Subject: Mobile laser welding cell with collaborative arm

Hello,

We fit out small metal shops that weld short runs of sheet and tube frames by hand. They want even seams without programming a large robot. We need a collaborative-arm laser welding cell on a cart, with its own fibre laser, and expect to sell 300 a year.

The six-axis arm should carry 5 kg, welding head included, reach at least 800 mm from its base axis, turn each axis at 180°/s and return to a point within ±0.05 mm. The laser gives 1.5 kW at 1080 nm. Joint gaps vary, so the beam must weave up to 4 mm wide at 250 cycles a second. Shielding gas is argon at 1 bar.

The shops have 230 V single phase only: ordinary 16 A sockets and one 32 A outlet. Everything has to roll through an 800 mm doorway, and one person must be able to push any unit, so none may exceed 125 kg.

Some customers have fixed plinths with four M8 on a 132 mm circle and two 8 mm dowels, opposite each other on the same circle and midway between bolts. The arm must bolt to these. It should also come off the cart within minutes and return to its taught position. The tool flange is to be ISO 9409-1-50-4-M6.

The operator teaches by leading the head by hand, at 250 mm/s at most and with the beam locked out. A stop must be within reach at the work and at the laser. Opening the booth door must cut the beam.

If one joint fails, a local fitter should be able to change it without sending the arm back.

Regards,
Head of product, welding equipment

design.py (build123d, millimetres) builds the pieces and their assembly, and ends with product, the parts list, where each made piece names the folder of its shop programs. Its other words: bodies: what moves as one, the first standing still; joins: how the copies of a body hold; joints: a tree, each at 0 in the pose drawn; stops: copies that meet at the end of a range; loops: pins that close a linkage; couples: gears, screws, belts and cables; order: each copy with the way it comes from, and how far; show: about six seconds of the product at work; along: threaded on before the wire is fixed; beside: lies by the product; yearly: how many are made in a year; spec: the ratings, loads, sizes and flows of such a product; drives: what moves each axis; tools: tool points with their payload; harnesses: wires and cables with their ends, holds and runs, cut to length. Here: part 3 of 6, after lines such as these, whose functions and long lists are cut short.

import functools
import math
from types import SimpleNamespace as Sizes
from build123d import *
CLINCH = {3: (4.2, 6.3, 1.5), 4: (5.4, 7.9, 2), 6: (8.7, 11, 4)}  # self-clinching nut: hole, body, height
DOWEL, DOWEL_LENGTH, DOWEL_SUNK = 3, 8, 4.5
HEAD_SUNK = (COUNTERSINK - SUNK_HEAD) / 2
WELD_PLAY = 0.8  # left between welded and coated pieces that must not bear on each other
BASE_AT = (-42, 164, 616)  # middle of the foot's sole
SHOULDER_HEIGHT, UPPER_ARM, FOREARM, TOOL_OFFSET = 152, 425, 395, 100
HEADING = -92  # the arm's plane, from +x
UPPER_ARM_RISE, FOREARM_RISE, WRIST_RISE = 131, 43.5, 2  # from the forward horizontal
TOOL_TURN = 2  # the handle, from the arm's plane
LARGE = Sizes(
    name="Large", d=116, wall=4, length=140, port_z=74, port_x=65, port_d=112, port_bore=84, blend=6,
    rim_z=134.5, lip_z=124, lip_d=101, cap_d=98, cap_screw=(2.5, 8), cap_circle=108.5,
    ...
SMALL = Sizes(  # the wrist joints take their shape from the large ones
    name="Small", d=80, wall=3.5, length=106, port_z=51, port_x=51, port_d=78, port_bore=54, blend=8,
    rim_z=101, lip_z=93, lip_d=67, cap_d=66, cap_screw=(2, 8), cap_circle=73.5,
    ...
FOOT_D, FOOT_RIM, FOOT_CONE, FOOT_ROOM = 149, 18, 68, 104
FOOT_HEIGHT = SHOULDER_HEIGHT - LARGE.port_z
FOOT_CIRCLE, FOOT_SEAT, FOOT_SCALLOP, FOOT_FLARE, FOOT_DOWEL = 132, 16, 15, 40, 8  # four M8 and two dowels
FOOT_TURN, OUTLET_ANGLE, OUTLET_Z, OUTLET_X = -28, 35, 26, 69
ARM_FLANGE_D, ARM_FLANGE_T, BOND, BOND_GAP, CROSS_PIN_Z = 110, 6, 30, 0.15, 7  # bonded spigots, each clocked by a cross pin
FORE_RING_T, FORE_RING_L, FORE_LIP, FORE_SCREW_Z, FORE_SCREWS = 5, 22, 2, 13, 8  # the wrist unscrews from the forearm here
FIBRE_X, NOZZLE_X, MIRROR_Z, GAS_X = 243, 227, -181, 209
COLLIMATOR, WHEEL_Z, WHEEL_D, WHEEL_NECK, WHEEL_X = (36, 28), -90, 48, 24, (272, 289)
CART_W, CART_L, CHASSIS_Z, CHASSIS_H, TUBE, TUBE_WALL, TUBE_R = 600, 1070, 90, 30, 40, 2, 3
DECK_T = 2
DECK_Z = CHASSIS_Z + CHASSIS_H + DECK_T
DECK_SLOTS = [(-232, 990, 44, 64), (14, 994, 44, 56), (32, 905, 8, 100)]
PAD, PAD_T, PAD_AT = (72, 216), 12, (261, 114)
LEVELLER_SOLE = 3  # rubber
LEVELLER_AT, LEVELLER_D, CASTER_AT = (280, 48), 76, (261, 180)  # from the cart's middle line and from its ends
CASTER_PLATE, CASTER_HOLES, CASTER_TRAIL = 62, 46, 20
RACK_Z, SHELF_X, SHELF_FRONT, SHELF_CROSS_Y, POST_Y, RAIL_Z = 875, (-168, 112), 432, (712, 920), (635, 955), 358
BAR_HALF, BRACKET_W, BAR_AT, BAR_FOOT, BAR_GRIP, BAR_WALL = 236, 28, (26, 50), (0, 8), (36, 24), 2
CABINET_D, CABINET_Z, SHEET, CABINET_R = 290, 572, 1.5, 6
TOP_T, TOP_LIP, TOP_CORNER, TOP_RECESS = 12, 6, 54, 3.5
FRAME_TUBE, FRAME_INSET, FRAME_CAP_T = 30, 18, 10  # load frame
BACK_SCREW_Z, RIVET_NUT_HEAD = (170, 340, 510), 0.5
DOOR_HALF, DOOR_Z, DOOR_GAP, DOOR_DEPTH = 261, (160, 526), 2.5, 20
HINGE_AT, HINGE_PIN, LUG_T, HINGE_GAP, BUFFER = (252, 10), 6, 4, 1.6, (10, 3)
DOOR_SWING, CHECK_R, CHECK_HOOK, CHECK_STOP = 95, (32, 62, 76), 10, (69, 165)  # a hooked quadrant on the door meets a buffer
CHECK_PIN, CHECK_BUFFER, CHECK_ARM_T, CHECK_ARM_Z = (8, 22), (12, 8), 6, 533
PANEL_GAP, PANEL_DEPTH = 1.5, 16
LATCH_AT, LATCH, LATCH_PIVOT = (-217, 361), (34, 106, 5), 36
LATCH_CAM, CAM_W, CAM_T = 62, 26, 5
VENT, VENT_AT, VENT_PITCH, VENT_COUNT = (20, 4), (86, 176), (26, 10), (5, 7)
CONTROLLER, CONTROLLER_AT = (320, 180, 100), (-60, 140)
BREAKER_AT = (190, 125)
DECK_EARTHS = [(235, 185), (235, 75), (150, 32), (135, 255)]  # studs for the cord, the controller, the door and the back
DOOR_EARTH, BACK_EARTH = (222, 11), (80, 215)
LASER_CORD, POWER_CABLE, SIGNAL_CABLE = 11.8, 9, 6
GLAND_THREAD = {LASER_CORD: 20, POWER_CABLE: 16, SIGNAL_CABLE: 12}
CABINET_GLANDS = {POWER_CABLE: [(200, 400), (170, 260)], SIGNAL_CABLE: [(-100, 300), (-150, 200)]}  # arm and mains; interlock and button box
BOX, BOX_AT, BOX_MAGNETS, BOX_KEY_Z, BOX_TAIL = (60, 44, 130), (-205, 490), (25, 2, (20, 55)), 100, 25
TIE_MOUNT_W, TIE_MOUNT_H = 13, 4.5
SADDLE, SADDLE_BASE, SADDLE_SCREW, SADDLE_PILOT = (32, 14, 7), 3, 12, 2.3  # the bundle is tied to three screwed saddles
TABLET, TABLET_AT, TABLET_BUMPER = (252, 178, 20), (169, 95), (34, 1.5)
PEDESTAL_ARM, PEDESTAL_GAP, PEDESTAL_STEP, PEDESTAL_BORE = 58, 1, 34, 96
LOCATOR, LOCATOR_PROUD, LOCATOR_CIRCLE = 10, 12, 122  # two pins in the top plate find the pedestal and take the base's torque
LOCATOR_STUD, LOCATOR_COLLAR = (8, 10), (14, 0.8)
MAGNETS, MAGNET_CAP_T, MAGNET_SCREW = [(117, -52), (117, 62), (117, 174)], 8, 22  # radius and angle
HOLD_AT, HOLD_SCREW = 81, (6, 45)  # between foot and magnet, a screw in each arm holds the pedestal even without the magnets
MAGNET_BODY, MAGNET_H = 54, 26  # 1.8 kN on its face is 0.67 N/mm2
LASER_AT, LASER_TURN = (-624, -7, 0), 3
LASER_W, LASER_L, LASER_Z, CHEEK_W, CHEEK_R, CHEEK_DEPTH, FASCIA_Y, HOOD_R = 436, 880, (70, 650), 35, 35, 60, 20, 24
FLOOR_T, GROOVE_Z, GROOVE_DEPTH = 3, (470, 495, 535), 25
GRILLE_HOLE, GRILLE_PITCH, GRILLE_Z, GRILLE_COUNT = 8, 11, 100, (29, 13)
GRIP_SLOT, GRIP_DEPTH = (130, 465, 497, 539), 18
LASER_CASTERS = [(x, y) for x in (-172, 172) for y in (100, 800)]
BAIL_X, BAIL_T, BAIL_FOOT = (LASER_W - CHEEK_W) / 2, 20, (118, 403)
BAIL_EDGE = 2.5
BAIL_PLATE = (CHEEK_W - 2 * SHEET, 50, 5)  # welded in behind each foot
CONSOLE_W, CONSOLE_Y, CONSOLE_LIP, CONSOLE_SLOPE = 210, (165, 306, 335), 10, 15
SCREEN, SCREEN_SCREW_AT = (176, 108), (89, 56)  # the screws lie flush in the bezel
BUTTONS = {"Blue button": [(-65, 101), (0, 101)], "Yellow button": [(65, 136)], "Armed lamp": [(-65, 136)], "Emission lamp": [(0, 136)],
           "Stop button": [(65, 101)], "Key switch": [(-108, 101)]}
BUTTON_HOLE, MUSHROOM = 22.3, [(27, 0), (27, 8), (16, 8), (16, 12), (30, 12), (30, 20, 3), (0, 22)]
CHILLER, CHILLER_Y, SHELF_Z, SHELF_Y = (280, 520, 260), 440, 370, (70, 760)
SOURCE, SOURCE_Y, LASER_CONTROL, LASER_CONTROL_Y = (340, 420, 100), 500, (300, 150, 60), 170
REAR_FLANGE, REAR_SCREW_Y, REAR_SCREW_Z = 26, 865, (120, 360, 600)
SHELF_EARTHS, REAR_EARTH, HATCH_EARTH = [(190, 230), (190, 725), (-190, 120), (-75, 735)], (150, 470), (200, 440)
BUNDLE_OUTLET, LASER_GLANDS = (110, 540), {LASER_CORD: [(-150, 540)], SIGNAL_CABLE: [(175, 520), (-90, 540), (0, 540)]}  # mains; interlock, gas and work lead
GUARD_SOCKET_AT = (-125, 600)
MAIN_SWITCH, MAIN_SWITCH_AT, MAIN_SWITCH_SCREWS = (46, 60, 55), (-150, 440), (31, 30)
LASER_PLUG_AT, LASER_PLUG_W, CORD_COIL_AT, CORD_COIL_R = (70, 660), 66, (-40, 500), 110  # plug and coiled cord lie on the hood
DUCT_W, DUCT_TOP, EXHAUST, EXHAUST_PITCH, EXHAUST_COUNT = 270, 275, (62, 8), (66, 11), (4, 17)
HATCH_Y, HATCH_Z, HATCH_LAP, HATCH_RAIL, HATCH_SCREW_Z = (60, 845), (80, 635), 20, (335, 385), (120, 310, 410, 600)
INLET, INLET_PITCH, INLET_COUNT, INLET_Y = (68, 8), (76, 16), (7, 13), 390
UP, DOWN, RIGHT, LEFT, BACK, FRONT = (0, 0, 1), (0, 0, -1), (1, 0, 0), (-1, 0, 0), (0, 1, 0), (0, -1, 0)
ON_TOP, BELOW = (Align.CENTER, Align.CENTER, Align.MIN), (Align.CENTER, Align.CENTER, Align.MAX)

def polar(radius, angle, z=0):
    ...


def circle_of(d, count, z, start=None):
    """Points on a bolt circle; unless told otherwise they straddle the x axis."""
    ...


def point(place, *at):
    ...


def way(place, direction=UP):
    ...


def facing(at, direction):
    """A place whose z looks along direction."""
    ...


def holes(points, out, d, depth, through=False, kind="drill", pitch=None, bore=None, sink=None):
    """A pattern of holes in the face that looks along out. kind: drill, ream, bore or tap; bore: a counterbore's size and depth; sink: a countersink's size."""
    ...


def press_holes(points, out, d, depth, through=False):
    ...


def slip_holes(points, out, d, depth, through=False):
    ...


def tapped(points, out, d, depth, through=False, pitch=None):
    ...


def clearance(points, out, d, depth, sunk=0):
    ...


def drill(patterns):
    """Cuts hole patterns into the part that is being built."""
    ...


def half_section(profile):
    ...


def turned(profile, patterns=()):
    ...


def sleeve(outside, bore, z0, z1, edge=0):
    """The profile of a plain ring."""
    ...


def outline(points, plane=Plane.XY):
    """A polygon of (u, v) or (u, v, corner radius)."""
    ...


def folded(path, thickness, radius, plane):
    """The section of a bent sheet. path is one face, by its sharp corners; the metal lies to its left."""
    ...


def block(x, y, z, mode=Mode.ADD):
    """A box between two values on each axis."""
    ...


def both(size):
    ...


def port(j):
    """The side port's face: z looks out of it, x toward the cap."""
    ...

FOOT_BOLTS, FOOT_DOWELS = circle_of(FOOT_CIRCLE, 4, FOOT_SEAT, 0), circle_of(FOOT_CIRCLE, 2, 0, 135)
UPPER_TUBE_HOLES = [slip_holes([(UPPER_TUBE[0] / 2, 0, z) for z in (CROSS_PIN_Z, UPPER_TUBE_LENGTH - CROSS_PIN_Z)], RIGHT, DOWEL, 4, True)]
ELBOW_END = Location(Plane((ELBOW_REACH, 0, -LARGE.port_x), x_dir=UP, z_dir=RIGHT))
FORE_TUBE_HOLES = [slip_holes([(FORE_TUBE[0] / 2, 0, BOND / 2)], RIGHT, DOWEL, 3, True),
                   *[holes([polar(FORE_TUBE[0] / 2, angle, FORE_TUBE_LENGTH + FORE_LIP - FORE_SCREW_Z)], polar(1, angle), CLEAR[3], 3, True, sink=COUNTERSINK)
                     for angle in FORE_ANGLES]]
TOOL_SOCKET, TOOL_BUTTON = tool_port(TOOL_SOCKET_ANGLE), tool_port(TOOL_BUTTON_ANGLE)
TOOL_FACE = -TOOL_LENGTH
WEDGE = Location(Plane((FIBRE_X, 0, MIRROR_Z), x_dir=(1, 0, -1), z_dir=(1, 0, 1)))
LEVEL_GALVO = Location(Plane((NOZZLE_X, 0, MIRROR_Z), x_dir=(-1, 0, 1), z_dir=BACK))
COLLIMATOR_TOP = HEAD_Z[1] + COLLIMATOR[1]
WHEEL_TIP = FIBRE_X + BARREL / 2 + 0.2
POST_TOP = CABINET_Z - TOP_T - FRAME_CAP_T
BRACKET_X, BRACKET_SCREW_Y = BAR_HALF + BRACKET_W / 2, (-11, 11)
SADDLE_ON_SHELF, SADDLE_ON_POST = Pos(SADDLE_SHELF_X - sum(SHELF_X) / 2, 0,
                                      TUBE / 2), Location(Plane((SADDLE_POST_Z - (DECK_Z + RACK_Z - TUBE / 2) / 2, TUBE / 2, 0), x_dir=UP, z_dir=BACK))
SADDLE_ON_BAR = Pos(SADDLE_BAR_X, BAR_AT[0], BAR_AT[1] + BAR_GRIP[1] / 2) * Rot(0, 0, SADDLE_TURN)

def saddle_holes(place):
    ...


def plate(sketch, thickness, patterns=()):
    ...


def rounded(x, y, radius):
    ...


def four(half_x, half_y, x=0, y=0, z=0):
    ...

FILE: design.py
CONTROLLER_SCREWS = four(CONTROLLER[0] / 2 + 8, CONTROLLER[1] / 2 - 20)
BREAKER_SCREWS = [(-35, 0), (35, 0)]
DECK_NUTS = [(x + CONTROLLER_AT[0], y + CONTROLLER_AT[1]) for x, y, _ in CONTROLLER_SCREWS] + [(x + BREAKER_AT[0], y + BREAKER_AT[1])
        for x, y in BREAKER_SCREWS]
DECK_HOLES = [holes([(x, y, DECK_T) for x, y in spots], UP, d, DECK_T, True) for spots, d in ((DECK_NUTS, CLINCH[4][0]), (DECK_EARTHS, 4))]
PAD_HOLES = [tapped([(LEVELLER_AT[0] - PAD_AT[0], LEVELLER_AT[1] - PAD_AT[1], PAD_T)], UP, 12, PAD_T, True),
             tapped(four(CASTER_HOLES / 2, CASTER_HOLES / 2, CASTER_AT[0] - PAD_AT[0], CASTER_AT[1] - PAD_AT[1], PAD_T), UP, 6, PAD_T, True)]
FRAME_CAP_HOLES = [tapped([(0, 0, FRAME_CAP_T)], UP, 6, FRAME_CAP_T, True)]
FRAME_X = CART_W / 2 - FRAME_INSET
FRAME_POSTS = [(x, y) for y in (FRAME_INSET, CABINET_D - FRAME_INSET) for x in (-FRAME_X, FRAME_X)]
POST_FACE = FRAME_X - FRAME_TUBE / 2
LUG_HOLES = [holes([(0, 0, LUG_T)], UP, HINGE_PIN - 0.02, LUG_T, True, "ream")]
LOCATORS = circle_of(LOCATOR_CIRCLE, 2, 0, 45)
HOLDS = [polar(HOLD_AT, angle) for _, angle in MAGNETS]
TOP_HOLES = [clearance([(x, y, 0) for x, y in FRAME_POSTS], DOWN, 6, TOP_T),
             press_holes([point(Pos(*BASE_AT[:2], 0) * Rot(0, 0, FOOT_TURN), *p) for p in LOCATORS], DOWN, LOCATOR, TOP_T, True),
             tapped([point(Pos(*BASE_AT[:2], TOP_T) * Rot(0, 0, FOOT_TURN), *p) for p in HOLDS], UP, HOLD_SCREW[0], TOP_T, True)]
PANEL_Y = (FRAME_INSET + FRAME_TUBE / 2, CABINET_D - FRAME_INSET - FRAME_TUBE / 2)
CHECK_ARM_HOLES = [press_holes([polar(*CHECK_STOP, CHECK_ARM_T)], UP, CHECK_PIN[0], CHECK_ARM_T, True)]


def make_deck():
    with BuildPart() as part:
        extrude(rounded(both(CART_W), (0, CART_L), 2), DECK_T)
        with BuildSketch():
            for x, y, width, length in DECK_SLOTS:
                with Locations((x, y)):
                    RectangleRounded(width, length, 3)
        extrude(amount=DECK_T, mode=Mode.SUBTRACT)
        drill(DECK_HOLES)
    return part.part


def make_wheel_pad():
    return plate(rounded(both(PAD[0]), both(PAD[1]), 6), PAD_T, PAD_HOLES)


def make_frame_cap():
    return plate(rounded(both(FRAME_TUBE - 2), both(FRAME_TUBE - 2), 3), FRAME_CAP_T, FRAME_CAP_HOLES)


def make_hinge_lug():
    reach = POST_FACE - HINGE_AT[0]
    return plate(outline([(-9, -7.5, 6), (reach, -7.5), (reach, 18), (-9, 18, 6)]), LUG_T, LUG_HOLES)


def make_door_check():
    """A quadrant about the hinge; its hook meets the buffer before the door's face meets the cabinet."""
    (inner, outer, tip), (radius, angle) = CHECK_R, CHECK_STOP
    face = angle - math.degrees(math.asin(CHECK_BUFFER[0] / 2 / radius)) - DOOR_SWING
    with BuildSketch() as sketch:
        Circle(outer)
        Polygon((0, 0), polar(tip, face - CHECK_HOOK)[:2], polar(tip, face)[:2], align=None)
        Polygon((0, 0), polar(2 * tip, face - CHECK_HOOK)[:2], (-2 * tip, 2 * tip), (-2 * tip, -6), (0, -6), align=None, mode=Mode.INTERSECT)
        Circle(inner, mode=Mode.SUBTRACT)
    return plate(sketch.sketch, LUG_T)


def make_check_arm():
    """From the hinge's post to the buffer's pin."""
    (x, y, _), post, rear = polar(*CHECK_STOP), POST_FACE - HINGE_AT[0], PANEL_Y[0] - HINGE_AT[1]
    return plate(outline([(x - 10, y - 9, 6), (post, 5), (post, rear), (post + 24, rear), (post + 24, rear + 14, 3), (x - 10, y + 10, 6)]), CHECK_ARM_T,
                 CHECK_ARM_HOLES)


def make_door_stop():
    return plate(outline([(0, -10), (20, -10, 2), (20, 10, 2), (0, 10)]), LUG_T)


def make_buffer():
    return turned([(0, -BUFFER[1]), (BUFFER[0], -BUFFER[1], 0.8), (BUFFER[0], 0), (0, 0)])


def make_cabinet_shell():
    half = CART_W / 2
    with BuildPart() as part:
        extrude(folded([(-half, CABINET_D), (-half, 0), (half, 0), (half, CABINET_D)], SHEET, CABINET_R, Plane.XY.offset(DECK_Z)),
                CABINET_Z - TOP_LIP - WELD_PLAY - DECK_Z, dir=UP)
        with BuildSketch(Plane.XZ):
            with Locations((0, sum(DOOR_Z) / 2)):
                RectangleRounded(2 * (DOOR_HALF + DOOR_GAP), DOOR_Z[1] - DOOR_Z[0] + 2 * DOOR_GAP, 2)
        extrude(amount=SHEET, both=True, mode=Mode.SUBTRACT)
        with BuildSketch(Plane.YZ):
            with Locations((CABINET_D / 2, sum(DOOR_Z) / 2)):
                RectangleRounded(PANEL_Y[1] - PANEL_Y[0] + 2 * PANEL_GAP, DOOR_Z[1] - DOOR_Z[0] + 2 * PANEL_GAP, 1)
        extrude(amount=half, both=True, mode=Mode.SUBTRACT)
    return part.part


def make_side_panel():
    """It lies flush in the cabinet's side, between two posts, and carries the vents."""
    half, (front, rear) = CART_W / 2, PANEL_Y
    with BuildPart() as part:
        extrude(folded([(half - PANEL_DEPTH, front), (half, front), (half, rear), (half - PANEL_DEPTH, rear)], SHEET, SHEET, Plane.XY.offset(DOOR_Z[0])),
                DOOR_Z[1] - DOOR_Z[0], dir=UP)
        with BuildSketch(Plane.YZ):
            with Locations(*[(VENT_AT[0] + VENT_PITCH[0] * (k + row % 2 / 2), VENT_AT[1] + VENT_PITCH[1] * row) for row in range(VENT_COUNT[1])
                             for k in range(VENT_COUNT[0] - row % 2)]):
                SlotOverall(*VENT)
        extrude(amount=half, mode=Mode.SUBTRACT)
    return part.part


BACK_Y = CABINET_D - FRAME_INSET + FRAME_TUBE / 2 + RIVET_NUT_HEAD
BACK_HOLES = [holes([(*BACK_EARTH, SHEET)], UP, 4, SHEET, True), clearance([(x, z, SHEET) for x in (-FRAME_X, FRAME_X) for z in BACK_SCREW_Z], UP, 4, SHEET),
              *[holes([(x, z, SHEET) for x, z in places], UP, GLAND_THREAD[cable] + 0.3, SHEET, True) for cable, places in CABINET_GLANDS.items()]]


def make_cabinet_back():
    return plate(rounded(both(CART_W - 2 * SHEET - 1), (DECK_Z + 1, CABINET_Z - TOP_T - 1), 2), SHEET, BACK_HOLES)


LATCH_SCREWS = [(0, -24), (0, -74)]
DOOR_HOLES = [holes([(*HINGE_AT, z)], out, HINGE_PIN + 0.5, SHEET, True) for z, out in zip(DOOR_Z, (DOWN, UP))] + [
    holes([(*DOOR_EARTH, DOOR_Z[0])], DOWN, 4, SHEET, True),
    holes([(LATCH_AT[0], 0, LATCH_AT[1])], FRONT, 20.4, SHEET, True), clearance([(LATCH_AT[0], 0, LATCH_AT[1] + v) for _, v in LATCH_SCREWS], FRONT, 3, SHEET)]


def make_door():
    """A tray with four flanges."""
    relief = 2 * SHEET + 0.5
    with BuildPart() as part:
        extrude(folded([(-DOOR_HALF, DOOR_DEPTH), (-DOOR_HALF, 0), (DOOR_HALF, 0), (DOOR_HALF, DOOR_DEPTH)], SHEET, SHEET, Plane.XY.offset(DOOR_Z[0] + relief)),
                DOOR_Z[1] - DOOR_Z[0] - 2 * relief, dir=UP)
        extrude(folded([(DOOR_DEPTH, DOOR_Z[1]), (0, DOOR_Z[1]), (0, DOOR_Z[0]), (DOOR_DEPTH, DOOR_Z[0])], SHEET, SHEET, Plane.YZ), DOOR_HALF - relief,
                both=True)
        drill(DOOR_HOLES)
    return part.part


# The latch stands on the door's face with z outward and y up.
CAM_DEPTH = FRAME_INSET + FRAME_TUBE / 2 + 0.1
LATCH_HOLES = [tapped([(u, v, 0) for u, v in LATCH_SCREWS], DOWN, 3, 4.2)]
SPINDLE_HOLES = [tapped([(0, 0, 0.2 - CAM_DEPTH - CAM_T)], DOWN, 5, 10)]


def make_latch_case():
    with BuildPart() as part:
        extrude(rounded(both(LATCH[0]), (-LATCH_PIVOT - LATCH[1] / 2, LATCH[1] / 2 - LATCH_PIVOT), 3), LATCH[2] + 0.6)
        Cylinder(10, CAM_DEPTH - 1, align=BELOW)
        Cylinder(6.05, 2 * CAM_DEPTH, mode=Mode.SUBTRACT)
        drill(LATCH_HOLES)
    return part.part


def make_latch_handle():
    with BuildPart() as part:
        with BuildSketch(Plane.XY.offset(LATCH[2] + 0.7)):
            with Locations((0, -26)):
                RectangleRounded(19, 72, 5)
        extrude(amount=4)
        with Locations((0, 0, LATCH[2] + 1)):
            Cylinder(6, LATCH[2] + 1 + CAM_DEPTH, align=BELOW)
        block(both(8), both(8), (0.2 - CAM_DEPTH - CAM_T, -CAM_DEPTH))
        drill(SPINDLE_HOLES)
    return part.part


def make_latch_cam():
    with BuildPart() as part:
        extrude(rounded((-LATCH_CAM, CAM_W / 2), both(CAM_W), 6), CAM_T)
        block(both(8.3), both(8.3), (0, CAM_T), Mode.SUBTRACT)
    return part.part

def top_outline(inset=0):
    return rounded(both(CART_W - 2 * inset), (inset, CABINET_D - inset), CABINET_R + SHEET - inset)


def top_corners():
    """The four sunk triangles."""
    return [outline([(x - a * 16, y - b * 16), (x + a * (TOP_CORNER + 16), y - b * 16), (x - a * 16, y + b * (TOP_CORNER + 16))], Plane.XY.offset(TOP_T))
            for y, b in ((0, 1), (CABINET_D, -1)) for x, a in ((-CART_W / 2, 1), (CART_W / 2, -1))]


def make_top_plate():
    """Steel, so that the magnets hold; a rebate takes the cabinet's edge, and each corner is sunk for its screw."""
    with BuildPart() as part:
        extrude(top_outline(SHEET + 0.5), TOP_T - TOP_LIP)
        extrude(Pos(0, 0, TOP_T - TOP_LIP) * top_outline(), TOP_LIP)
        for corner in top_corners():
            extrude(corner, TOP_RECESS, dir=DOWN, mode=Mode.SUBTRACT)
        drill(TOP_HOLES)
    return part.part


# The push bar and its brackets stand on the middle of the hoop's top face.
BAR_HOLES = [tapped([(side * BAR_HALF, *at) for at in (BAR_AT, BAR_FOOT)], (side, 0, 0), 6, 15) for side in (-1, 1)] + [saddle_holes(SADDLE_ON_BAR)]
BRACKET_HOLES = [clearance([(BRACKET_W / 2, *BAR_AT), (BRACKET_W / 2, *BAR_FOOT)], RIGHT, 6, BRACKET_W),
                 tapped([(0, y, 0) for y in BRACKET_SCREW_Y], DOWN, 6, 16)]


def bar_section():
    """An oval grip with two voids, a web down to the hoop, and two screw ports."""
    with BuildSketch(Plane.YZ) as sketch:
        SlotArc(Edge.make_line(BAR_FOOT, (BAR_AT[0] - 8, BAR_AT[1] - 6)), BAR_WALL + 1)
        with Locations(BAR_FOOT):
            Circle(5.5)
        with Locations(BAR_AT):
            SlotOverall(*BAR_GRIP)
            SlotOverall(BAR_GRIP[0] - 2 * BAR_WALL, BAR_GRIP[1] - 2 * BAR_WALL, mode=Mode.SUBTRACT)
            Rectangle(3, BAR_GRIP[1] - 1)
            Circle(5.5)
        with Locations(BAR_AT, BAR_FOOT):
            Circle(2.5, mode=Mode.SUBTRACT)
    return sketch.sketch


def make_push_bar():
    with BuildPart() as part:
        extrude(bar_section(), BAR_HALF, both=True)
        drill(BAR_HOLES)
    return part.part


def make_bar_bracket():
    with BuildPart() as part:
        extrude(outline([(-19, 0), (19, 0), (22, 20, 12), (48, 42, 8), (46, 66, 6), (8, 66, 12), (-17, 26, 14)], Plane.YZ), BRACKET_W / 2, both=True)
        drill(BRACKET_HOLES)
    return part.part


def make_leveller():
    return turned([(0, LEVELLER_SOLE), (LEVELLER_D, LEVELLER_SOLE, 0.5), (LEVELLER_D, 6), (26, 22), (20, 22), (20, 30), (12, 30), (12, CHASSIS_Z + 12, 0.8),
                   (0, CHASSIS_Z + 12)])


def make_leveller_sole():
    return turned(sleeve(LEVELLER_D - 4, 0, 0, LEVELLER_SOLE))


def make_caster_fork(size, brake=False):
    """Top plate at z = 0, swivel race and fork; the wheel trails along +x."""
    height, wheel, width = size
    axle = wheel / 2 - height
    with BuildPart() as part:
        extrude(rounded(both(CASTER_PLATE), both(CASTER_PLATE), 6), -3)
        Cylinder(22, 12, align=BELOW)
        for y in (-width / 2 - 1, width / 2 + 3.5):
            extrude(outline([(-15, -11), (15, -11), (CASTER_TRAIL + 9, axle + 2, 4), (CASTER_TRAIL + 6, axle - 9, 6), (CASTER_TRAIL - 10, axle - 7, 6)],
                            Plane.XZ.offset(-y)), 2.5, dir=FRONT)
        if brake:  # its pedal
            block((0, CASTER_TRAIL + wheel / 2 + 14), both(width), (-12, -9.5))
        with Locations((CASTER_TRAIL, 0, axle)):
            Cylinder(4, width + 12, rotation=(90, 0, 0))
        drill([clearance(four(CASTER_HOLES / 2, CASTER_HOLES / 2), UP, 6, 3)])
    return part.part


def make_caster_wheel(size):
    _, wheel, width = size
    return turned([(8.1, -width / 2 - 0.8), (14, -width / 2 - 0.8), (14, -width / 2), (wheel, -width / 2, 3), (wheel, width / 2, 3), (14, width / 2),
                   (14, width / 2 + 0.8), (8.1, width / 2 + 0.8)])


def make_controller():
    with BuildPart() as part:
        extrude(rounded(both(CONTROLLER[0]), both(CONTROLLER[1]), 4), CONTROLLER[2])
        block(both(CONTROLLER[0] + 32), both(CONTROLLER[1] - 16), (0, 2))
        drill([clearance([(x, y, 2) for x, y, _ in CONTROLLER_SCREWS], UP, 4, 2)])
    return part.part


def make_din_rail():
    """EN 60715 top-hat rail, 35 x 7.5."""
    with BuildPart() as part:
        extrude(outline([(-13.5, 0), (13.5, 0), (13.5, 6.5), (17.5, 6.5), (17.5, 7.5), (12.5, 7.5), (12.5, 1), (-12.5, 1), (-12.5, 7.5), (-17.5, 7.5),
                         (-17.5, 6.5), (-13.5, 6.5)], Plane.YZ), 45, both=True)
        drill([clearance([(x, y, 1) for x, y in BREAKER_SCREWS], UP, 4, 1)])
    return part.part


def make_breaker():
    with BuildPart() as part:
        extrude(outline([(-41, 2), (-17, 2), (-17, 6.5), (-17.5, 6.5), (-17.5, 7.5), (17.5, 7.5), (17.5, 6.5), (17, 6.5), (17, 2), (41, 2), (41, 50), (22, 50),
                         (22, 72), (-22, 72), (-22, 50), (-41, 50)], Plane.YZ), 18, both=True)
        block(both(30), (-4, 6), (72, 80))
    return part.part


def make_mains_plug():
    # CEE 7/7, lying on its side with the cord at x = 0
    with BuildPart() as part:
        extrude(outline([(0, -7), (18, -9), (30, -18, 3), (60, -18, 1), (60, 18, 1), (30, 18, 3), (18, 9), (0, 7)]), 30, dir=UP)
        with Locations(*[facing((60, y, 15), RIGHT) for y in both(19)]):
            Cylinder(2.4, 19, align=ON_TOP)
    return part.part


def make_laser_plug():
    # CEE plug for the 32 A outlet, lying on its side with the cord at x = 0
    middle = LASER_PLUG_W / 2
    with BuildPart() as part:
        with Locations(facing((0, 0, middle), RIGHT)):
            Cone(11, 24, 40, align=ON_TOP)
        with Locations(facing((40, 0, middle), RIGHT)):
            Cylinder(24, 30, align=ON_TOP)
        with BuildSketch(Plane.YZ.offset(70)):  # it lies on this body, which reaches back under its weight
            with Locations((0, middle)):
                RectangleRounded(LASER_PLUG_W, LASER_PLUG_W, 26)
        extrude(amount=80)
        with Locations(facing((150, 0, middle), RIGHT)):
            Cylinder(27, 45, align=BELOW, mode=Mode.SUBTRACT)
        with Locations(*[facing((105, y, middle + z), RIGHT) for y, z, _ in circle_of(26, 3, 0, 90)]):
            Cylinder(3, 38, align=ON_TOP)
    return part.part


def make_work_clip():
    # A crocodile clip, lying on its side with the lead at x = 0
    return plate(outline([(0, -5), (40, -9), (75, -3, 1), (75, 3, 1), (45, 11), (10, 26, 2), (7, 20, 2), (35, 4), (0, 5)]), 14)


def make_tie_mount():
    """Self-adhesive, with a bridge for the tie."""
    with BuildPart() as part:
        extrude(rounded(both(TIE_MOUNT_W), both(TIE_MOUNT_W), 1.5), 1.2)
        block(both(5), both(11), (0, TIE_MOUNT_H))
        block(both(6), both(6), (1.2, TIE_MOUNT_H - 1.2), Mode.SUBTRACT)
    return part.part


def make_tie_saddle():
    length, width, height = SADDLE
    with BuildPart() as part:
        extrude(rounded(both(length), both(width), 3), SADDLE_BASE)
        block(both(6), both(width), (0, height))
        block(both(8), both(width - 5), (SADDLE_BASE, height - 1.6), Mode.SUBTRACT)
        drill([clearance([(x, 0, SADDLE_BASE) for x in both(2 * SADDLE_SCREW)], UP, 3, SADDLE_BASE)])
    return part.part


def make_tablet_case():
    """Its four corners are padded."""
    reach, proud = TABLET_BUMPER
    with BuildPart() as part:
        extrude(rounded(both(TABLET[0]), both(TABLET[1]), 12), TABLET[2])
        fillet(part.edges().group_by(Axis.Z)[-1], 3)
        with BuildSketch():
            RectangleRounded(TABLET[0] + 2 * proud, TABLET[1] + 2 * proud, 12 + proud)
            for across in ((TABLET[0] - 2 * reach, 2 * TABLET[1]), (2 * TABLET[0], TABLET[1] - 2 * reach)):
                Rectangle(*across, mode=Mode.SUBTRACT)
        extrude(amount=TABLET[2] + proud)
        chamfer(part.edges().group_by(Axis.Z)[-1], proud - 0.5)
        extrude(Pos(0, 0, TABLET[2] - 3) * rounded(both(TABLET[0] - 26), both(TABLET[1] - 26), 3), 3 + proud, dir=UP, mode=Mode.SUBTRACT)
    return part.part


def make_tablet_screen():
    return plate(rounded(both(TABLET[0] - 28.4), both(TABLET[1] - 28.4), 3), 1.5)


# The button box stands on z = 0 with its magnets against y = 0
BOX_Y = BOX_MAGNETS[1] + BOX[1] / 2
BOX_STOP, BOX_KEY = Pos(0, BOX_Y, BOX[2]), facing((0, BOX_MAGNETS[1] + BOX[1], BOX_KEY_Z), BACK)
BOX_MAGNET_PLACES, BOX_STEM = [facing((0, 0, z), BACK) for z in BOX_MAGNETS[2]], (22, 10)


def make_button_box():
    with BuildPart() as part:
        extrude(rounded(both(BOX[0]), (BOX_MAGNETS[1], BOX_MAGNETS[1] + BOX[1]), 8), BOX[2], dir=UP)
        fillet(part.edges().filter_by(Plane.XY), 3)
        with Locations((0, BOX_Y, 0)):
            Cone(SIGNAL_CABLE / 2 + 1, SIGNAL_CABLE + 1, BOX_TAIL, align=BELOW)
        with Locations(BOX_STOP, BOX_KEY):
            Cylinder(BOX_STEM[0] / 2, BOX_STEM[1], align=BELOW, mode=Mode.SUBTRACT)
        with Locations(*BOX_MAGNET_PLACES):
            Cylinder(BOX_MAGNETS[0] / 2, 2 * BOX_MAGNETS[1], align=ON_TOP, mode=Mode.SUBTRACT)
    return part.part


def make_box_magnet():
    """Half of it is sunk in the box's back."""
    return turned(sleeve(BOX_MAGNETS[0], 0, 0, 2 * BOX_MAGNETS[1], 0.3))


def make_box_stop():
    return turned([(0, -BOX_STEM[1]), (BOX_STEM[0], -BOX_STEM[1]), (BOX_STEM[0], 0), *MUSHROOM])


def make_mode_key():
    with BuildPart() as part:
        revolve(half_section(sleeve(26, 0, 0, 6, 1)), axis=Axis.Z)
        Cylinder(BOX_STEM[0] / 2, BOX_STEM[1], align=BELOW)
        extrude(outline([(-4, 6), (4, 6), (10, 14, 2), (10, 28, 4), (-10, 28, 4), (-10, 14, 2)], Plane.XZ), 1, both=True)
    return part.part


# ---------------------------------------------------------------- magnetic pedestal: z = 0 is the top plate
PEDESTAL_H = BASE_AT[2] - CABINET_Z
MAGNET_PLACES = [Rot(0, 0, angle) * Pos(radius, 0, 0) for radius, angle in MAGNETS]
MAGNET_SCREWS = circle_of(2 * MAGNET_SCREW, 4, PEDESTAL_STEP, 0)
PEDESTAL_HOLES = [tapped([(x, y, PEDESTAL_H) for x, y, _ in FOOT_BOLTS], UP, 8, 17),
                  holes([(x, y, PEDESTAL_H) for x, y, _ in FOOT_DOWELS], UP, FOOT_DOWEL - 0.02, 12, kind="ream"),
                  clearance([point(place, *p) for place in MAGNET_PLACES for p in MAGNET_SCREWS], UP, 4, PEDESTAL_STEP - MAGNET_H),
                  holes([point(place, 0, 0, PEDESTAL_STEP) for place in MAGNET_PLACES], UP, 12, PEDESTAL_STEP - MAGNET_H, True),
                  slip_holes([(x, y, PEDESTAL_GAP) for x, y, _ in LOCATORS], DOWN, LOCATOR, LOCATOR_PROUD + 1),
                  clearance([(x, y, PEDESTAL_STEP) for x, y, _ in HOLDS], UP, HOLD_SCREW[0], PEDESTAL_STEP - PEDESTAL_GAP)]
MAGNET_HOLES = [tapped([(x, y, MAGNET_H) for x, y, _ in MAGNET_SCREWS], UP, 4, 10)]


def octagon(across, cut, z, radius=2):
    a, b = across / 2, across / 2 - cut
    return outline([(u, v, radius) for u, v in ((a, -b), (a, b), (b, a), (-b, a), (-a, b), (-a, -b), (-b, -a), (b, -a))], Plane.XY.offset(z))


def magnet_seat():
    """The rebate under the end of an arm."""
    return rounded((-MAGNET_BODY / 2 - 0.5, 42), both(84), 11)


def make_pedestal():
    half = PEDESTAL_ARM / 2
    arms = [place * outline([(-radius, -half), (half - 12, -half, 4), (half, 12 - half, 4), (half, half - 12, 4), (half - 12, half, 4), (-radius, half)])
            for place, (radius, _) in zip(MAGNET_PLACES, MAGNETS)]
    with BuildPart() as part:
        with BuildSketch(Plane.XY.offset(PEDESTAL_GAP)):
            Circle(FOOT_D / 2 - 0.5)
            add(arms)
            fillet([v for v in vertices() if abs(math.hypot(v.X, v.Y) - FOOT_D / 2 + 0.5) < 0.01 and abs(v.Y) > 0.01], 11)
        extrude(amount=PEDESTAL_STEP - PEDESTAL_GAP)
        for place in MAGNET_PLACES:
            extrude(place * magnet_seat(), MAGNET_H, dir=UP, mode=Mode.SUBTRACT)
        revolve(half_section(sleeve(FOOT_D - 2, 0, PEDESTAL_STEP, PEDESTAL_H)), axis=Axis.Z)
        Cylinder(PEDESTAL_BORE / 2, PEDESTAL_H, align=ON_TOP, mode=Mode.SUBTRACT)
        drill(PEDESTAL_HOLES)
    return part.part


def make_locator():
    """A nut under the plate draws its collar down."""
    (d, length), (collar, high), nose = LOCATOR_STUD, LOCATOR_COLLAR, LOCATOR - 0.02
    return turned([(0, -TOP_T - length), (d, -TOP_T - length, 0.8), (d, 2 - TOP_T), (LOCATOR, 2 - TOP_T, 0.5), (LOCATOR, 0), (collar, 0), (collar, high), (nose, high),
                   (nose, LOCATOR_PROUD - 6), (LOCATOR - 5, LOCATOR_PROUD), (0, LOCATOR_PROUD)])


def make_magnet_body():
    return plate(octagon(MAGNET_BODY, 11, 0), MAGNET_H, MAGNET_HOLES)


def make_magnet_cap():
    top = PEDESTAL_STEP + MAGNET_CAP_T
    return plate(octagon(PEDESTAL_ARM, 12, PEDESTAL_STEP), MAGNET_CAP_T,
                 [clearance([(x, y, top) for x, y, _ in MAGNET_SCREWS], UP, 4, MAGNET_CAP_T, 3.5), holes([(0, 0, top)], UP, 10.1, MAGNET_CAP_T, True)])


def make_magnet_knob():
    top = PEDESTAL_STEP + MAGNET_CAP_T
    with BuildPart() as part:
        revolve(half_section([(0, MAGNET_H + 0.2), (10, MAGNET_H + 0.2), (10, top + 0.1), (17, top + 0.1), (15, top + 22), (0, top + 22)]),
                axis=Axis.Z)
        extrude(outline([(-8, top + 18), (8, top + 18), (19, top + 24, 3), (19, top + 38, 6), (-19, top + 38, 6), (-19, top + 24, 3)], Plane.XZ), 6, both=True)
    return part.part


# ================================================================ laser unit
INNER_W, HOOD_W = LASER_W - 2 * SHEET, LASER_W - 2 * CHEEK_W
CHEEK_TOP = LASER_Z[1] - SHEET
CHILLER_SCREWS, SOURCE_SCREWS, CONTROL_SCREWS = [four(size[0] / 2 - 20, size[1] / 2 - 30) for size in (CHILLER, SOURCE, LASER_CONTROL)]
FLOOR_HOLES = [holes([p for x, y in LASER_CASTERS for p in four(CASTER_HOLES / 2, CASTER_HOLES / 2, x, y, FLOOR_T)], UP, CLINCH[6][0], FLOOR_T, True),
               clearance([(x, y + CHILLER_Y, FLOOR_T) for x, y, _ in CHILLER_SCREWS], UP, 6, FLOOR_T)]
SIDE_HOLES = [clearance([(REAR_SCREW_Y, z, SHEET) for z in REAR_SCREW_Z], UP, 4, SHEET)]
HATCH_SCREWS = [(y, z) for y in (HATCH_Y[0] + HATCH_LAP / 2, HATCH_Y[1] - HATCH_LAP / 2) for z in HATCH_SCREW_Z]
HATCH_SCREWS += [(sum(HATCH_Y) / 2, z) for z in (HATCH_Z[0] + HATCH_LAP / 2, HATCH_Z[1] - HATCH_LAP / 2)]
HATCH_NUT_HOLES = [holes([(y, z, SHEET) for y, z in HATCH_SCREWS], UP, CLINCH[4][0], SHEET, True)]
HATCH_HOLES = [clearance([(y, z, SHEET) for y, z in HATCH_SCREWS], UP, 4, SHEET), holes([(*HATCH_EARTH, SHEET)], UP, 4, SHEET, True)]
SWITCH_FACE = Location(Plane((MAIN_SWITCH_AT[0], LASER_L, MAIN_SWITCH_AT[1]), x_dir=LEFT, z_dir=BACK))
SWITCH_SCREWS = [(x, y, 0) for x, y in (MAIN_SWITCH_SCREWS, (-MAIN_SWITCH_SCREWS[0], -MAIN_SWITCH_SCREWS[1]))]
BAND_HOLES = [clearance([(0, BAIL_FOOT[0], LASER_Z[1])], UP, 6, SHEET), clearance([(0, 0, BAIL_FOOT[1])], FRONT, 6, SHEET)]
BAIL_HOLES = [tapped([(0, BAIL_FOOT[0], LASER_Z[1])], DOWN, 6, 13), tapped([(0, 0, BAIL_FOOT[1])], BACK, 6, 11)]
CONSOLE_RIDGE = LASER_Z[1] + CONSOLE_LIP + (CONSOLE_Y[1] - CONSOLE_Y[0]) * math.tan(math.radians(CONSOLE_SLOPE))
CONSOLE_PATH = [(CONSOLE_Y[2], LASER_Z[1] + 0.8), (CONSOLE_Y[1], CONSOLE_RIDGE), (CONSOLE_Y[0], LASER_Z[1] + CONSOLE_LIP), (CONSOLE_Y[0], LASER_Z[1])]
CONSOLE_WAY = (0, CONSOLE_Y[1] - 36)
HOOD_HOLES = [holes([(x, y, LASER_Z[1]) for places in BUTTONS.values() for x, y in places], UP, BUTTON_HOLE, SHEET, True),
              holes([(*CONSOLE_WAY, LASER_Z[1])], UP, 40, SHEET, True)]
SHELF_HOLES = [holes([(x, y, SHELF_Z) for x, y in SHELF_EARTHS], UP, 4, SHEET, True),
               clearance([(x, y + at, SHELF_Z) for screws, at in ((SOURCE_SCREWS, SOURCE_Y), (CONTROL_SCREWS, LASER_CONTROL_Y)) for x, y, _ in screws], UP, 6,
                         SHEET)]
REAR_W = INNER_W - WELD_PLAY
REAR_HOLES = [*[holes([(side * REAR_W / 2, REAR_SCREW_Y, z) for z in REAR_SCREW_Z], (side, 0, 0), CLINCH[4][0], SHEET, True) for side in (-1, 1)],
              holes([(REAR_EARTH[0], LASER_L, REAR_EARTH[1])], BACK, 4, SHEET, True),
              *[holes([(x, LASER_L, z) for x, z in places], BACK, GLAND_THREAD[cable] + 0.3, SHEET, True) for cable, places in LASER_GLANDS.items()],
              holes([(BUNDLE_OUTLET[0], LASER_L, BUNDLE_OUTLET[1])], BACK, 50.3, SHEET, True),
              holes([(GUARD_SOCKET_AT[0], LASER_L, GUARD_SOCKET_AT[1])], BACK, 12.3, SHEET, True),
              holes([point(SWITCH_FACE, *p) for p in SWITCH_SCREWS], BACK, CLINCH[4][0], SHEET, True)]
SCREEN_FACE = Pos(0, CONSOLE_Y[0], LASER_Z[1] + CONSOLE_LIP) * Rot(CONSOLE_SLOPE, 0, 0) * Pos(0, (CONSOLE_Y[1] - CONSOLE_Y[0]) / 2 + 1, 0)


SCREEN_SCREWS = four(*SCREEN_SCREW_AT)
SCREEN_HOLES = [clearance([(x, y, 3) for x, y, _ in SCREEN_SCREWS], UP, 3, 3, 1.7)]


def make_laser_floor():
    a, b = HOOD_W / 2, INNER_W / 2
    return plate(outline([(-a, FASCIA_Y + SHEET), (a, FASCIA_Y + SHEET), (a, CHEEK_DEPTH), (b, CHEEK_DEPTH), (b, LASER_L), (-b, LASER_L), (-b, CHEEK_DEPTH),
                          (-a, CHEEK_DEPTH)]), FLOOR_T, FLOOR_HOLES)


def cheek_outline(length):
    return outline([(SHEET, LASER_Z[0] + SHEET, HOOD_R - SHEET), (length, LASER_Z[0] + SHEET), (length, CHEEK_TOP), (SHEET, CHEEK_TOP, CHEEK_R - SHEET)])


def make_laser_side():
    with BuildPart() as part:
        extrude(cheek_outline(LASER_L), SHEET, dir=UP)
        extrude(rounded(GRIP_SLOT[:2], GRIP_SLOT[2:], 8), SHEET, mode=Mode.SUBTRACT)
        drill(SIDE_HOLES)
    return part.part


def make_service_side():
    y = (HATCH_Y[0] + HATCH_LAP, HATCH_Y[1] - HATCH_LAP)
    with BuildPart() as part:
        extrude(cheek_outline(LASER_L), SHEET, dir=UP)
        for z in ((HATCH_Z[0] + HATCH_LAP, HATCH_RAIL[0]), (HATCH_RAIL[1], HATCH_Z[1] - HATCH_LAP)):
            extrude(rounded(y, z, 10), SHEET, dir=UP, mode=Mode.SUBTRACT)
        drill(SIDE_HOLES + HATCH_NUT_HOLES)
    return part.part


def make_hatch():
    with BuildPart() as part:
        with BuildSketch():
            add(rounded(HATCH_Y, HATCH_Z, 6))
            add(rounded(GRIP_SLOT[:2], GRIP_SLOT[2:], 8), mode=Mode.SUBTRACT)
            with Locations((INLET_Y, (HATCH_Z[0] + HATCH_LAP + HATCH_RAIL[0]) / 2)), GridLocations(*INLET_PITCH, *INLET_COUNT):
                SlotOverall(*INLET, mode=Mode.SUBTRACT)
        extrude(amount=SHEET, dir=UP)
        drill(HATCH_HOLES)
    return part.part


def make_cheek_wall():
    return plate(cheek_outline(CHEEK_DEPTH), SHEET)


def bent(path, radius, width, patterns=()):
    """A sheet bent along path in the yz plane."""
    with BuildPart() as part:
        extrude(folded(path, SHEET, radius, Plane.YZ), width / 2, both=True)
        drill(patterns)
    return part.part


def make_cheek_band():
    return bent([(LASER_L, LASER_Z[1]), (0, LASER_Z[1]), (0, LASER_Z[0]), (CHEEK_DEPTH, LASER_Z[0])], (CHEEK_R - SHEET, HOOD_R - SHEET), CHEEK_W, BAND_HOLES)


def make_hood():
    return bent([(LASER_L, LASER_Z[1]), (FASCIA_Y, LASER_Z[1]), (FASCIA_Y, GROOVE_Z[2]), (FASCIA_Y + GROOVE_DEPTH + 4, GROOVE_Z[2])], (HOOD_R, SHEET), HOOD_W,
                HOOD_HOLES)


def make_laser_front():
    back, (across, rows), seam = FASCIA_Y + GROOVE_DEPTH, GRILLE_COUNT, GRILLE_Z + GRILLE_PITCH * GRILLE_COUNT[1]
    grille = [Wire.make_circle(GRILLE_HOLE / 2, Plane.XY.shift_origin((GRILLE_PITCH * (k + (row % 2 - across + 1) / 2), GRILLE_Z + 9.5 * row, 0)))
              for row in range(rows) for k in range(across - row % 2)]
    with BuildPart() as part:
        add(bent([(back, GROOVE_Z[2]), (back, GROOVE_Z[1]), (FASCIA_Y, GROOVE_Z[0]), (FASCIA_Y, seam)], SHEET, HOOD_W))
        field = outline([(-HOOD_W / 2, LASER_Z[0]), (HOOD_W / 2, LASER_Z[0]), (HOOD_W / 2, seam), (-HOOD_W / 2, seam)])
        extrude(Plane.XZ.offset(-FASCIA_Y) * Face(field.wire(), grille), SHEET, dir=BACK)
    return part.part


def make_grip_tray():
    half = (GRIP_SLOT[3] - GRIP_SLOT[2]) / 2 + 3
    return bent([(0, -half), (GRIP_DEPTH, -half), (GRIP_DEPTH, half), (0, half)], SHEET, GRIP_SLOT[1] - GRIP_SLOT[0] + 10)


def make_laser_shelf():
    half = INNER_W / 2
    with BuildPart() as part:
        extrude(folded([(half, SHELF_Z - 22), (half, SHELF_Z), (-half, SHELF_Z), (-half, SHELF_Z - 22)], SHEET, SHEET, Plane.XZ.offset(-SHELF_Y[0])),
                SHELF_Y[1] - SHELF_Y[0], dir=BACK)
        drill(SHELF_HOLES)
    return part.part


def make_laser_rear():
    half, front = REAR_W / 2, LASER_L - REAR_FLANGE
    with BuildPart() as part:
        extrude(folded([(half, front), (half, LASER_L), (-half, LASER_L), (-half, front)], SHEET, SHEET, Plane.XY.offset(LASER_Z[0] + FLOOR_T + 1)),
                CHEEK_TOP - LASER_Z[0] - FLOOR_T - 2, dir=UP)
        with BuildSketch(Plane.XZ.offset(-LASER_L)):  # the chiller's air leaves here
            with Locations((0, (LASER_Z[0] + FLOOR_T + DUCT_TOP) / 2)), GridLocations(*EXHAUST_PITCH, *EXHAUST_COUNT):
                SlotOverall(*EXHAUST)
        extrude(amount=SHEET, dir=FRONT, mode=Mode.SUBTRACT)
        with Locations(SWITCH_FACE):
            Box(MAIN_SWITCH[0] + 1, MAIN_SWITCH[1] + 1, 2 * SHEET, mode=Mode.SUBTRACT)
        drill(REAR_HOLES)
    return part.part


def make_duct():
    """It leads the chiller's exhaust over the floor to the rear slots, so that none returns to its intake."""
    half, foot, front = DUCT_W / 2, LASER_Z[0] + FLOOR_T + 1, CHILLER_Y + CHILLER[1] / 2 + 1
    with BuildPart() as part:
        extrude(folded([(half, foot), (half, DUCT_TOP), (-half, DUCT_TOP), (-half, foot)], SHEET, SHEET, Plane.XZ.offset(-front)), LASER_L - SHEET - front,
                dir=BACK)
    return part.part


def make_main_switch():
    with BuildPart() as part:
        extrude(rounded(both(2 * MAIN_SWITCH_SCREWS[0] + 12), both(2 * MAIN_SWITCH_SCREWS[1] + 14), 4), 3, dir=UP)
        Box(*MAIN_SWITCH, align=BELOW)
        Cylinder(22, 12, align=ON_TOP)
        block(both(12), both(48), (12, 30))
        drill([clearance([(x, y, 3) for x, y, _ in SWITCH_SCREWS], UP, 4, 3)])
    return part.part


def bail_blank():
    top, (foot, low) = LASER_Z[1], BAIL_FOOT
    with BuildPart() as part:
        extrude(outline([(foot + 22, top), (foot - 4, top + 52, 8), (-16, top + 52, 34), (-52, top + 14, 34), (-52, low + 42, 12), (-12, low - 17, 10),
                         (0, low - 17), (0, low + 17), (-27, low + 51, 6),
                         (-27, top + 4, 16), (-5, top + 28, 16), (foot - 30, top + 28, 5), (foot - 22, top)], Plane.YZ), BAIL_T / 2, both=True)
    return part.part


def make_bail():
    """One of the two loops that the unit is pushed by."""
    with BuildPart() as part:
        add(bail_blank())
        chamfer([edge for side in (0, -1) for edge in part.faces().sort_by(Axis.X)[side].edges()], BAIL_EDGE)
        drill(BAIL_HOLES)
    return part.part


def make_bail_plate():
    width, length, thickness = BAIL_PLATE
    return plate(rounded(both(width), both(length), 2), thickness, [clearance([(0, 0, thickness)], UP, 6, thickness)])


def make_console():
    """The bent strip that tilts the screen."""
    with BuildPart() as part:
        add(bent(CONSOLE_PATH, SHEET, CONSOLE_W - 2 * SHEET))
        with Locations(SCREEN_FACE):
            Box(SCREEN[0] - 11.4, SCREEN[1] - 11.4, 10, mode=Mode.SUBTRACT)
        drill([holes([point(SCREEN_FACE, *p) for p in SCREEN_SCREWS], way(SCREEN_FACE), CLINCH[3][0], SHEET, True)])
    return part.part


def make_console_cheek():
    back, ridge, lip, front = CONSOLE_PATH
    return plate(outline([(CONSOLE_Y[2] + 0.6, LASER_Z[1]), (*ridge, 2 * SHEET), (*lip, 2 * SHEET), front]), SHEET)


def make_screen_case():
    with BuildPart() as part:
        extrude(rounded(both(SCREEN[0] + 16), both(SCREEN[1] + 20), 4), 3)
        Box(SCREEN[0] - 12, SCREEN[1] - 12, 11, align=BELOW)
        block(both(SCREEN[0] - 18), both(SCREEN[1] - 14), (2, 3), Mode.SUBTRACT)
        with Locations((0, -SCREEN[1] / 2 - 2, 3)):  # its pilot light
            Cylinder(2, 0.6, align=ON_TOP)
        drill(SCREEN_HOLES)
    return part.part


def make_screen_glass():
    with BuildPart() as part:
        block(both(SCREEN[0] - 18), both(SCREEN[1] - 14), (2, 2.8))
    return part.part


def make_panel_button():
    return turned([(0, -34), (20, -34), (20, -14), (22, -14), (22, 0), (26, 0), (26, 2.5, 1), (20, 2.5), (20, 4.5, 1), (0, 4.5)])


def make_stop_button():
    return turned([(0, -34), (20, -34), (20, -14), (22, -14), (22, 0), *MUSHROOM])


def unit_holes(screws):
    return [tapped(screws, DOWN, 6, 12)]


def make_unit(size, screws):
    """A cased unit that is screwed down from underneath."""
    return plate(rounded(both(size[0]), both(size[1]), 3), size[2], unit_holes(screws))


# ================================================================ where everything stands
def frame(origin, x, z):
    return Location(Plane(Vector(origin), x_dir=x, z_dir=z))


def rising(angle):
    return Vector(math.cos(math.radians(angle)), 0, math.sin(math.radians(angle)))


def at(place, patterns, index=0, sunk=None):
    """Where the screws of a hole pattern bear, heads outward."""
    h = patterns[index]
    return [place * facing(p, h.out) * Pos(0, 0, -(h.bore[1] if h.bore else 0) if sunk is None else -sunk) for p in h.points]


# The arm, in its own plane: x forward, and the upper arm on the -y side.
PLANE = Pos(*BASE_AT) * Rot(0, 0, HEADING)
SHOULDER = Vector(0, 0, SHOULDER_HEIGHT)
ELBOW = SHOULDER + rising(UPPER_ARM_RISE) * UPPER_ARM
WRIST = ELBOW + rising(FOREARM_RISE) * FOREARM
WRIST_2 = WRIST + Vector(FRONT) * (SMALL.port_z + SMALL.port_x)
WRIST_3 = WRIST_2 + rising(WRIST_RISE) * (SMALL.port_z + SMALL.port_x)
H1 = PLANE * frame((0, 0, FOOT_HEIGHT), FRONT, UP)
H2 = PLANE * frame(SHOULDER + Vector(FRONT) * LARGE.port_x, rising(UPPER_ARM_RISE), FRONT)
H3 = PLANE * frame(ELBOW + Vector(FRONT) * LARGE.port_x, -rising(UPPER_ARM_RISE), FRONT)
H4 = PLANE * frame(WRIST + Vector(FRONT) * SMALL.port_z, -rising(FOREARM_RISE), BACK)
H5 = PLANE * frame(WRIST_2 + rising(WRIST_RISE) * SMALL.port_z, BACK, -rising(WRIST_RISE))
H6 = PLANE * frame(WRIST_3 - rising(WRIST_RISE + 90) * SMALL.port_z, -rising(WRIST_RISE), rising(WRIST_RISE + 90))
FOOT = Pos(*BASE_AT) * Rot(0, 0, FOOT_TURN)
ELBOW_PLACE = H3 * Rot(0, 0, 180 - (UPPER_ARM_RISE - FOREARM_RISE))
TOOL_END = H6 * Rot(0, 0, 180 + TOOL_TURN)
TOOL = TOOL_END * Pos(0, 0, TOOL_FACE)
PEDESTAL = FOOT * Pos(0, 0, -PEDESTAL_H)
# Each joint: its size, its housing, and the face of the link that its gear is screwed to.
JOINTS = [(LARGE, H1, FOOT * Pos(0, 0, FOOT_HEIGHT)), (LARGE, H2, H1 * port(LARGE)), (LARGE, H3, ELBOW_PLACE),
          (SMALL, H4, H5 * port(SMALL)), (SMALL, H5, H6 * port(SMALL)), (SMALL, H6, TOOL_END)]
ARM_FLANGES = [H2 * port(LARGE), H3 * port(LARGE)]
FORE_RING = H4 * port(SMALL)
UPPER_TUBE_PLACE, FORE_TUBE_PLACE = ARM_FLANGES[0] * Pos(0, 0, ARM_FLANGE_T), ELBOW_PLACE * ELBOW_END
CROSS_PINS = [p for tube, patterns in ((UPPER_TUBE_PLACE, UPPER_TUBE_HOLES), (FORE_TUBE_PLACE, FORE_TUBE_HOLES)) for p in at(tube, patterns, 0, DOWEL_LENGTH + 0.1)]
FORE_TUBE_SCREWS = [p for k in range(FORE_SCREWS) for p in at(FORE_TUBE_PLACE, FORE_TUBE_HOLES, k + 1, HEAD_SUNK)]
LASER = Pos(*LASER_AT) * Rot(0, 0, LASER_TURN)
HERE = Location()


def housed(j, piece, *places):
    """Copies for the three housings of one size."""
    return [h * p * piece for size, h, _ in JOINTS if size is j for p in places or [HERE]]


def driven(j, piece, *places):
    """Copies for the three outputs of one size."""
    return [o * p * piece for size, _, o in JOINTS if size is j for p in places or [HERE]]


def each(piece, places):
    return [p * piece for p in places]


def spots(points):
    return [Pos(*p) for p in points]


def bearing_places(j):
    return [Pos(0, 0, z) for z in j.bearing_z]


def sunk_dowel(place, points):
    return [place * Pos(*p) * Pos(0, 0, -DOWEL_SUNK) for p in points]


MID_Z, HALF_W, HOOP_Y = CHASSIS_Z + CHASSIS_H / 2, CART_W / 2 - TUBE / 2, CART_L - TUBE / 2
SHELF_MID, SHELF_SIDE_Y = sum(SHELF_X) / 2, (SHELF_FRONT + TUBE / 2 + CART_L - TUBE) / 2
RACK_X = SHELF_X[1] - TUBE / 2
CORNERS = [(a, b) for b in (1, -1) for a in (-1, 1)]  # side, and 1 at the front


def cart_spot(spot, a, b):
    return (a * spot[0], spot[1] if b > 0 else CART_L - spot[1])


PADS = [frame((*cart_spot(PAD_AT, a, b), CHASSIS_Z - PAD_T * (a * b > 0)), (a, 0, 0), (0, 0, a * b)) for a, b in CORNERS]
CART_CASTERS = [Pos(*cart_spot(CASTER_AT, a, b), CHASSIS_Z - PAD_T) * Rot(0, 0, 90 * b) for a, b in CORNERS]
LASER_FORKS = [LASER * Pos(x, y, LASER_Z[0]) * Rot(0, 0, -90) for x, y in LASER_CASTERS]
CASTER_SCREWS = [facing(p, DOWN) for p in four(CASTER_HOLES / 2, CASTER_HOLES / 2, z=-3)]
HOOP_TOP = Pos(0, HOOP_Y, RACK_Z)
BAR_SCREWS = [HOOP_TOP * facing((a * (BAR_HALF + BRACKET_W), *p), (a, 0, 0)) for a in (-1, 1) for p in (BAR_AT, BAR_FOOT)]
LUG_Z = (DOOR_Z[0] - HINGE_GAP - LUG_T, DOOR_Z[1] + HINGE_GAP)
# The shut door presses 0.5 into two buffers, which keep the latch tight
BUFFERS = [frame((SHEET / 2 - DOOR_HALF, DOOR_DEPTH + BUFFER[1] - 0.5, z), RIGHT, FRONT) for z in (DOOR_Z[0] + 40, DOOR_Z[1] - 40)]
LATCH_PLACE = frame((LATCH_AT[0], 0, LATCH_AT[1]), RIGHT, FRONT)
CABINET_BACK = frame((0, BACK_Y + SHEET, 0), RIGHT, FRONT)
POST_PLACES = [frame((x, y, (DECK_Z + POST_TOP) / 2), UP, LEFT) for x, y in FRAME_POSTS]
BACK_SCREWS = [facing((x, BACK_Y, z), BACK) for x in (-FRAME_X, FRAME_X) for z in BACK_SCREW_Z]
TOP_PLATE = Pos(0, 0, CABINET_Z - TOP_T)
CONTROLLER_PLACE, RAIL_PLACE = Pos(*CONTROLLER_AT, DECK_Z), Pos(*BREAKER_AT, DECK_Z)

BUTTON_PLACES = {name: [LASER * Pos(x, y, LASER_Z[1]) for x, y in places] for name, places in BUTTONS.items()}
UNITS = [(LASER * Pos(0, CHILLER_Y, LASER_Z[0] + FLOOR_T), CHILLER_SCREWS, FLOOR_T), (LASER * Pos(0, SOURCE_Y, SHELF_Z), SOURCE_SCREWS, SHEET),
         (LASER * Pos(0, LASER_CONTROL_Y, SHELF_Z), CONTROL_SCREWS, SHEET)]
CORD_GLANDS, POWER_GLANDS, SIGNAL_GLANDS = [[facing((x, BACK_Y + SHEET, z), BACK) for x, z in CABINET_GLANDS.get(cable, [])]
                                            + [LASER * facing((x, LASER_L, z), BACK) for x, z in LASER_GLANDS.get(cable, [])] for cable in GLAND_THREAD]
HOOP_POSTS = [frame((a * HALF_W, HOOP_Y, (DECK_Z + RACK_Z - TUBE / 2) / 2), UP, (0, a, 0)) for a in (-1, 1)]
SHELF_CROSSES = [Pos(SHELF_MID, y, RACK_Z - TUBE / 2) for y in SHELF_CROSS_Y]
SADDLES = [SHELF_CROSSES[0] * SADDLE_ON_SHELF, HOOP_TOP * SADDLE_ON_BAR, HOOP_POSTS[0] * SADDLE_ON_POST]
SADDLE_SCREWS = [place * Pos(x, 0, SADDLE_BASE) for place in SADDLES for x in both(2 * SADDLE_SCREW)]
# The bus is tied to a mount inside the foot, and to one in each port that it enters twisting
TIE_MOUNT = FOOT * Rot(0, 0, OUTLET_ANGLE + 50) * frame((math.sqrt(FOOT_ROOM ** 2 - TIE_MOUNT_W ** 2) / 2, 0, OUTLET_Z), UP, LEFT)
TIED_JOINTS = (0, 3, 4, 5)
PORT_MOUNTS = [h * frame((j.channel[0], 0, j.mount_z), BACK, RIGHT) for n, (j, h, _) in enumerate(JOINTS) if n in TIED_JOINTS]

# Each earth stud: its sheet, the face that it stands on (x is the way its wire leaves), and the sheet's thickness.
EARTHS = [*[("Deck-1", frame((*spot, DECK_Z), out, UP), DECK_T) for spot, out in zip(DECK_EARTHS, (BACK, FRONT, RIGHT, LEFT))],
          ("Door-1", frame((*DOOR_EARTH, DOOR_Z[0] + SHEET), BACK, UP), SHEET),
          ("Cabinet back-1", frame((BACK_EARTH[0], BACK_Y, BACK_EARTH[1]), DOWN, FRONT), SHEET),
          *[("Laser shelf-1", LASER * frame((*spot, SHELF_Z), out, UP), SHEET) for spot, out in zip(SHELF_EARTHS, (FRONT, BACK, BACK, BACK))],
          ("Laser rear-1", LASER * frame((REAR_EARTH[0], LASER_L - SHEET, REAR_EARTH[1]), DOWN, FRONT), SHEET),
          ("Hatch-1", LASER * frame((-LASER_W / 2, *HATCH_EARTH), BACK, RIGHT), SHEET)]
BUTTON_BOX, GUARD_SOCKET = Pos(BOX_AT[0], BACK_Y + SHEET, BOX_AT[1]), LASER * facing((GUARD_SOCKET_AT[0], LASER_L, GUARD_SOCKET_AT[1]), BACK)
CHECK_ARM = Pos(*HINGE_AT, CHECK_ARM_Z)
CHECK_PIN_PLACE = at(CHECK_ARM, CHECK_ARM_HOLES, 0, CHECK_PIN[1])[0]
MAINS_PLUG, WORK_CLIP = frame((-20, 620, DECK_Z), (-1, -1, 0), UP), frame((140, 400, DECK_Z), LEFT, UP)
LASER_PLUG = LASER * frame((*LASER_PLUG_AT, LASER_Z[1]), BACK, UP)
OUTLET_GLAND = LASER * facing((BUNDLE_OUTLET[0], LASER_L, BUNDLE_OUTLET[1]), BACK)
BAILS = [LASER * Pos(side * BAIL_X, 0, 0) for side in (-1, 1)]
BAIL_PLATES = [bail * frame(Vector(h.points[0]) + Vector(h.out) * SHEET, RIGHT, h.out) for bail in BAILS for h in BAIL_HOLES]
TOOL_PLUG = TOOL_END * frame(point(TOOL_SOCKET, 0, 0, 0), DOWN, way(TOOL_SOCKET))
FIBRE_SOCKET = TOOL * Pos(FIBRE_X, 0, COLLIMATOR_TOP)
BARREL_PLACE, WHEEL = TOOL * Pos(FIBRE_X, 0, 0), TOOL * frame((WHEEL_TIP, 0, WHEEL_Z), BACK, RIGHT)
GALVOS = [TOOL * WEDGE, TOOL * LEVEL_GALVO]
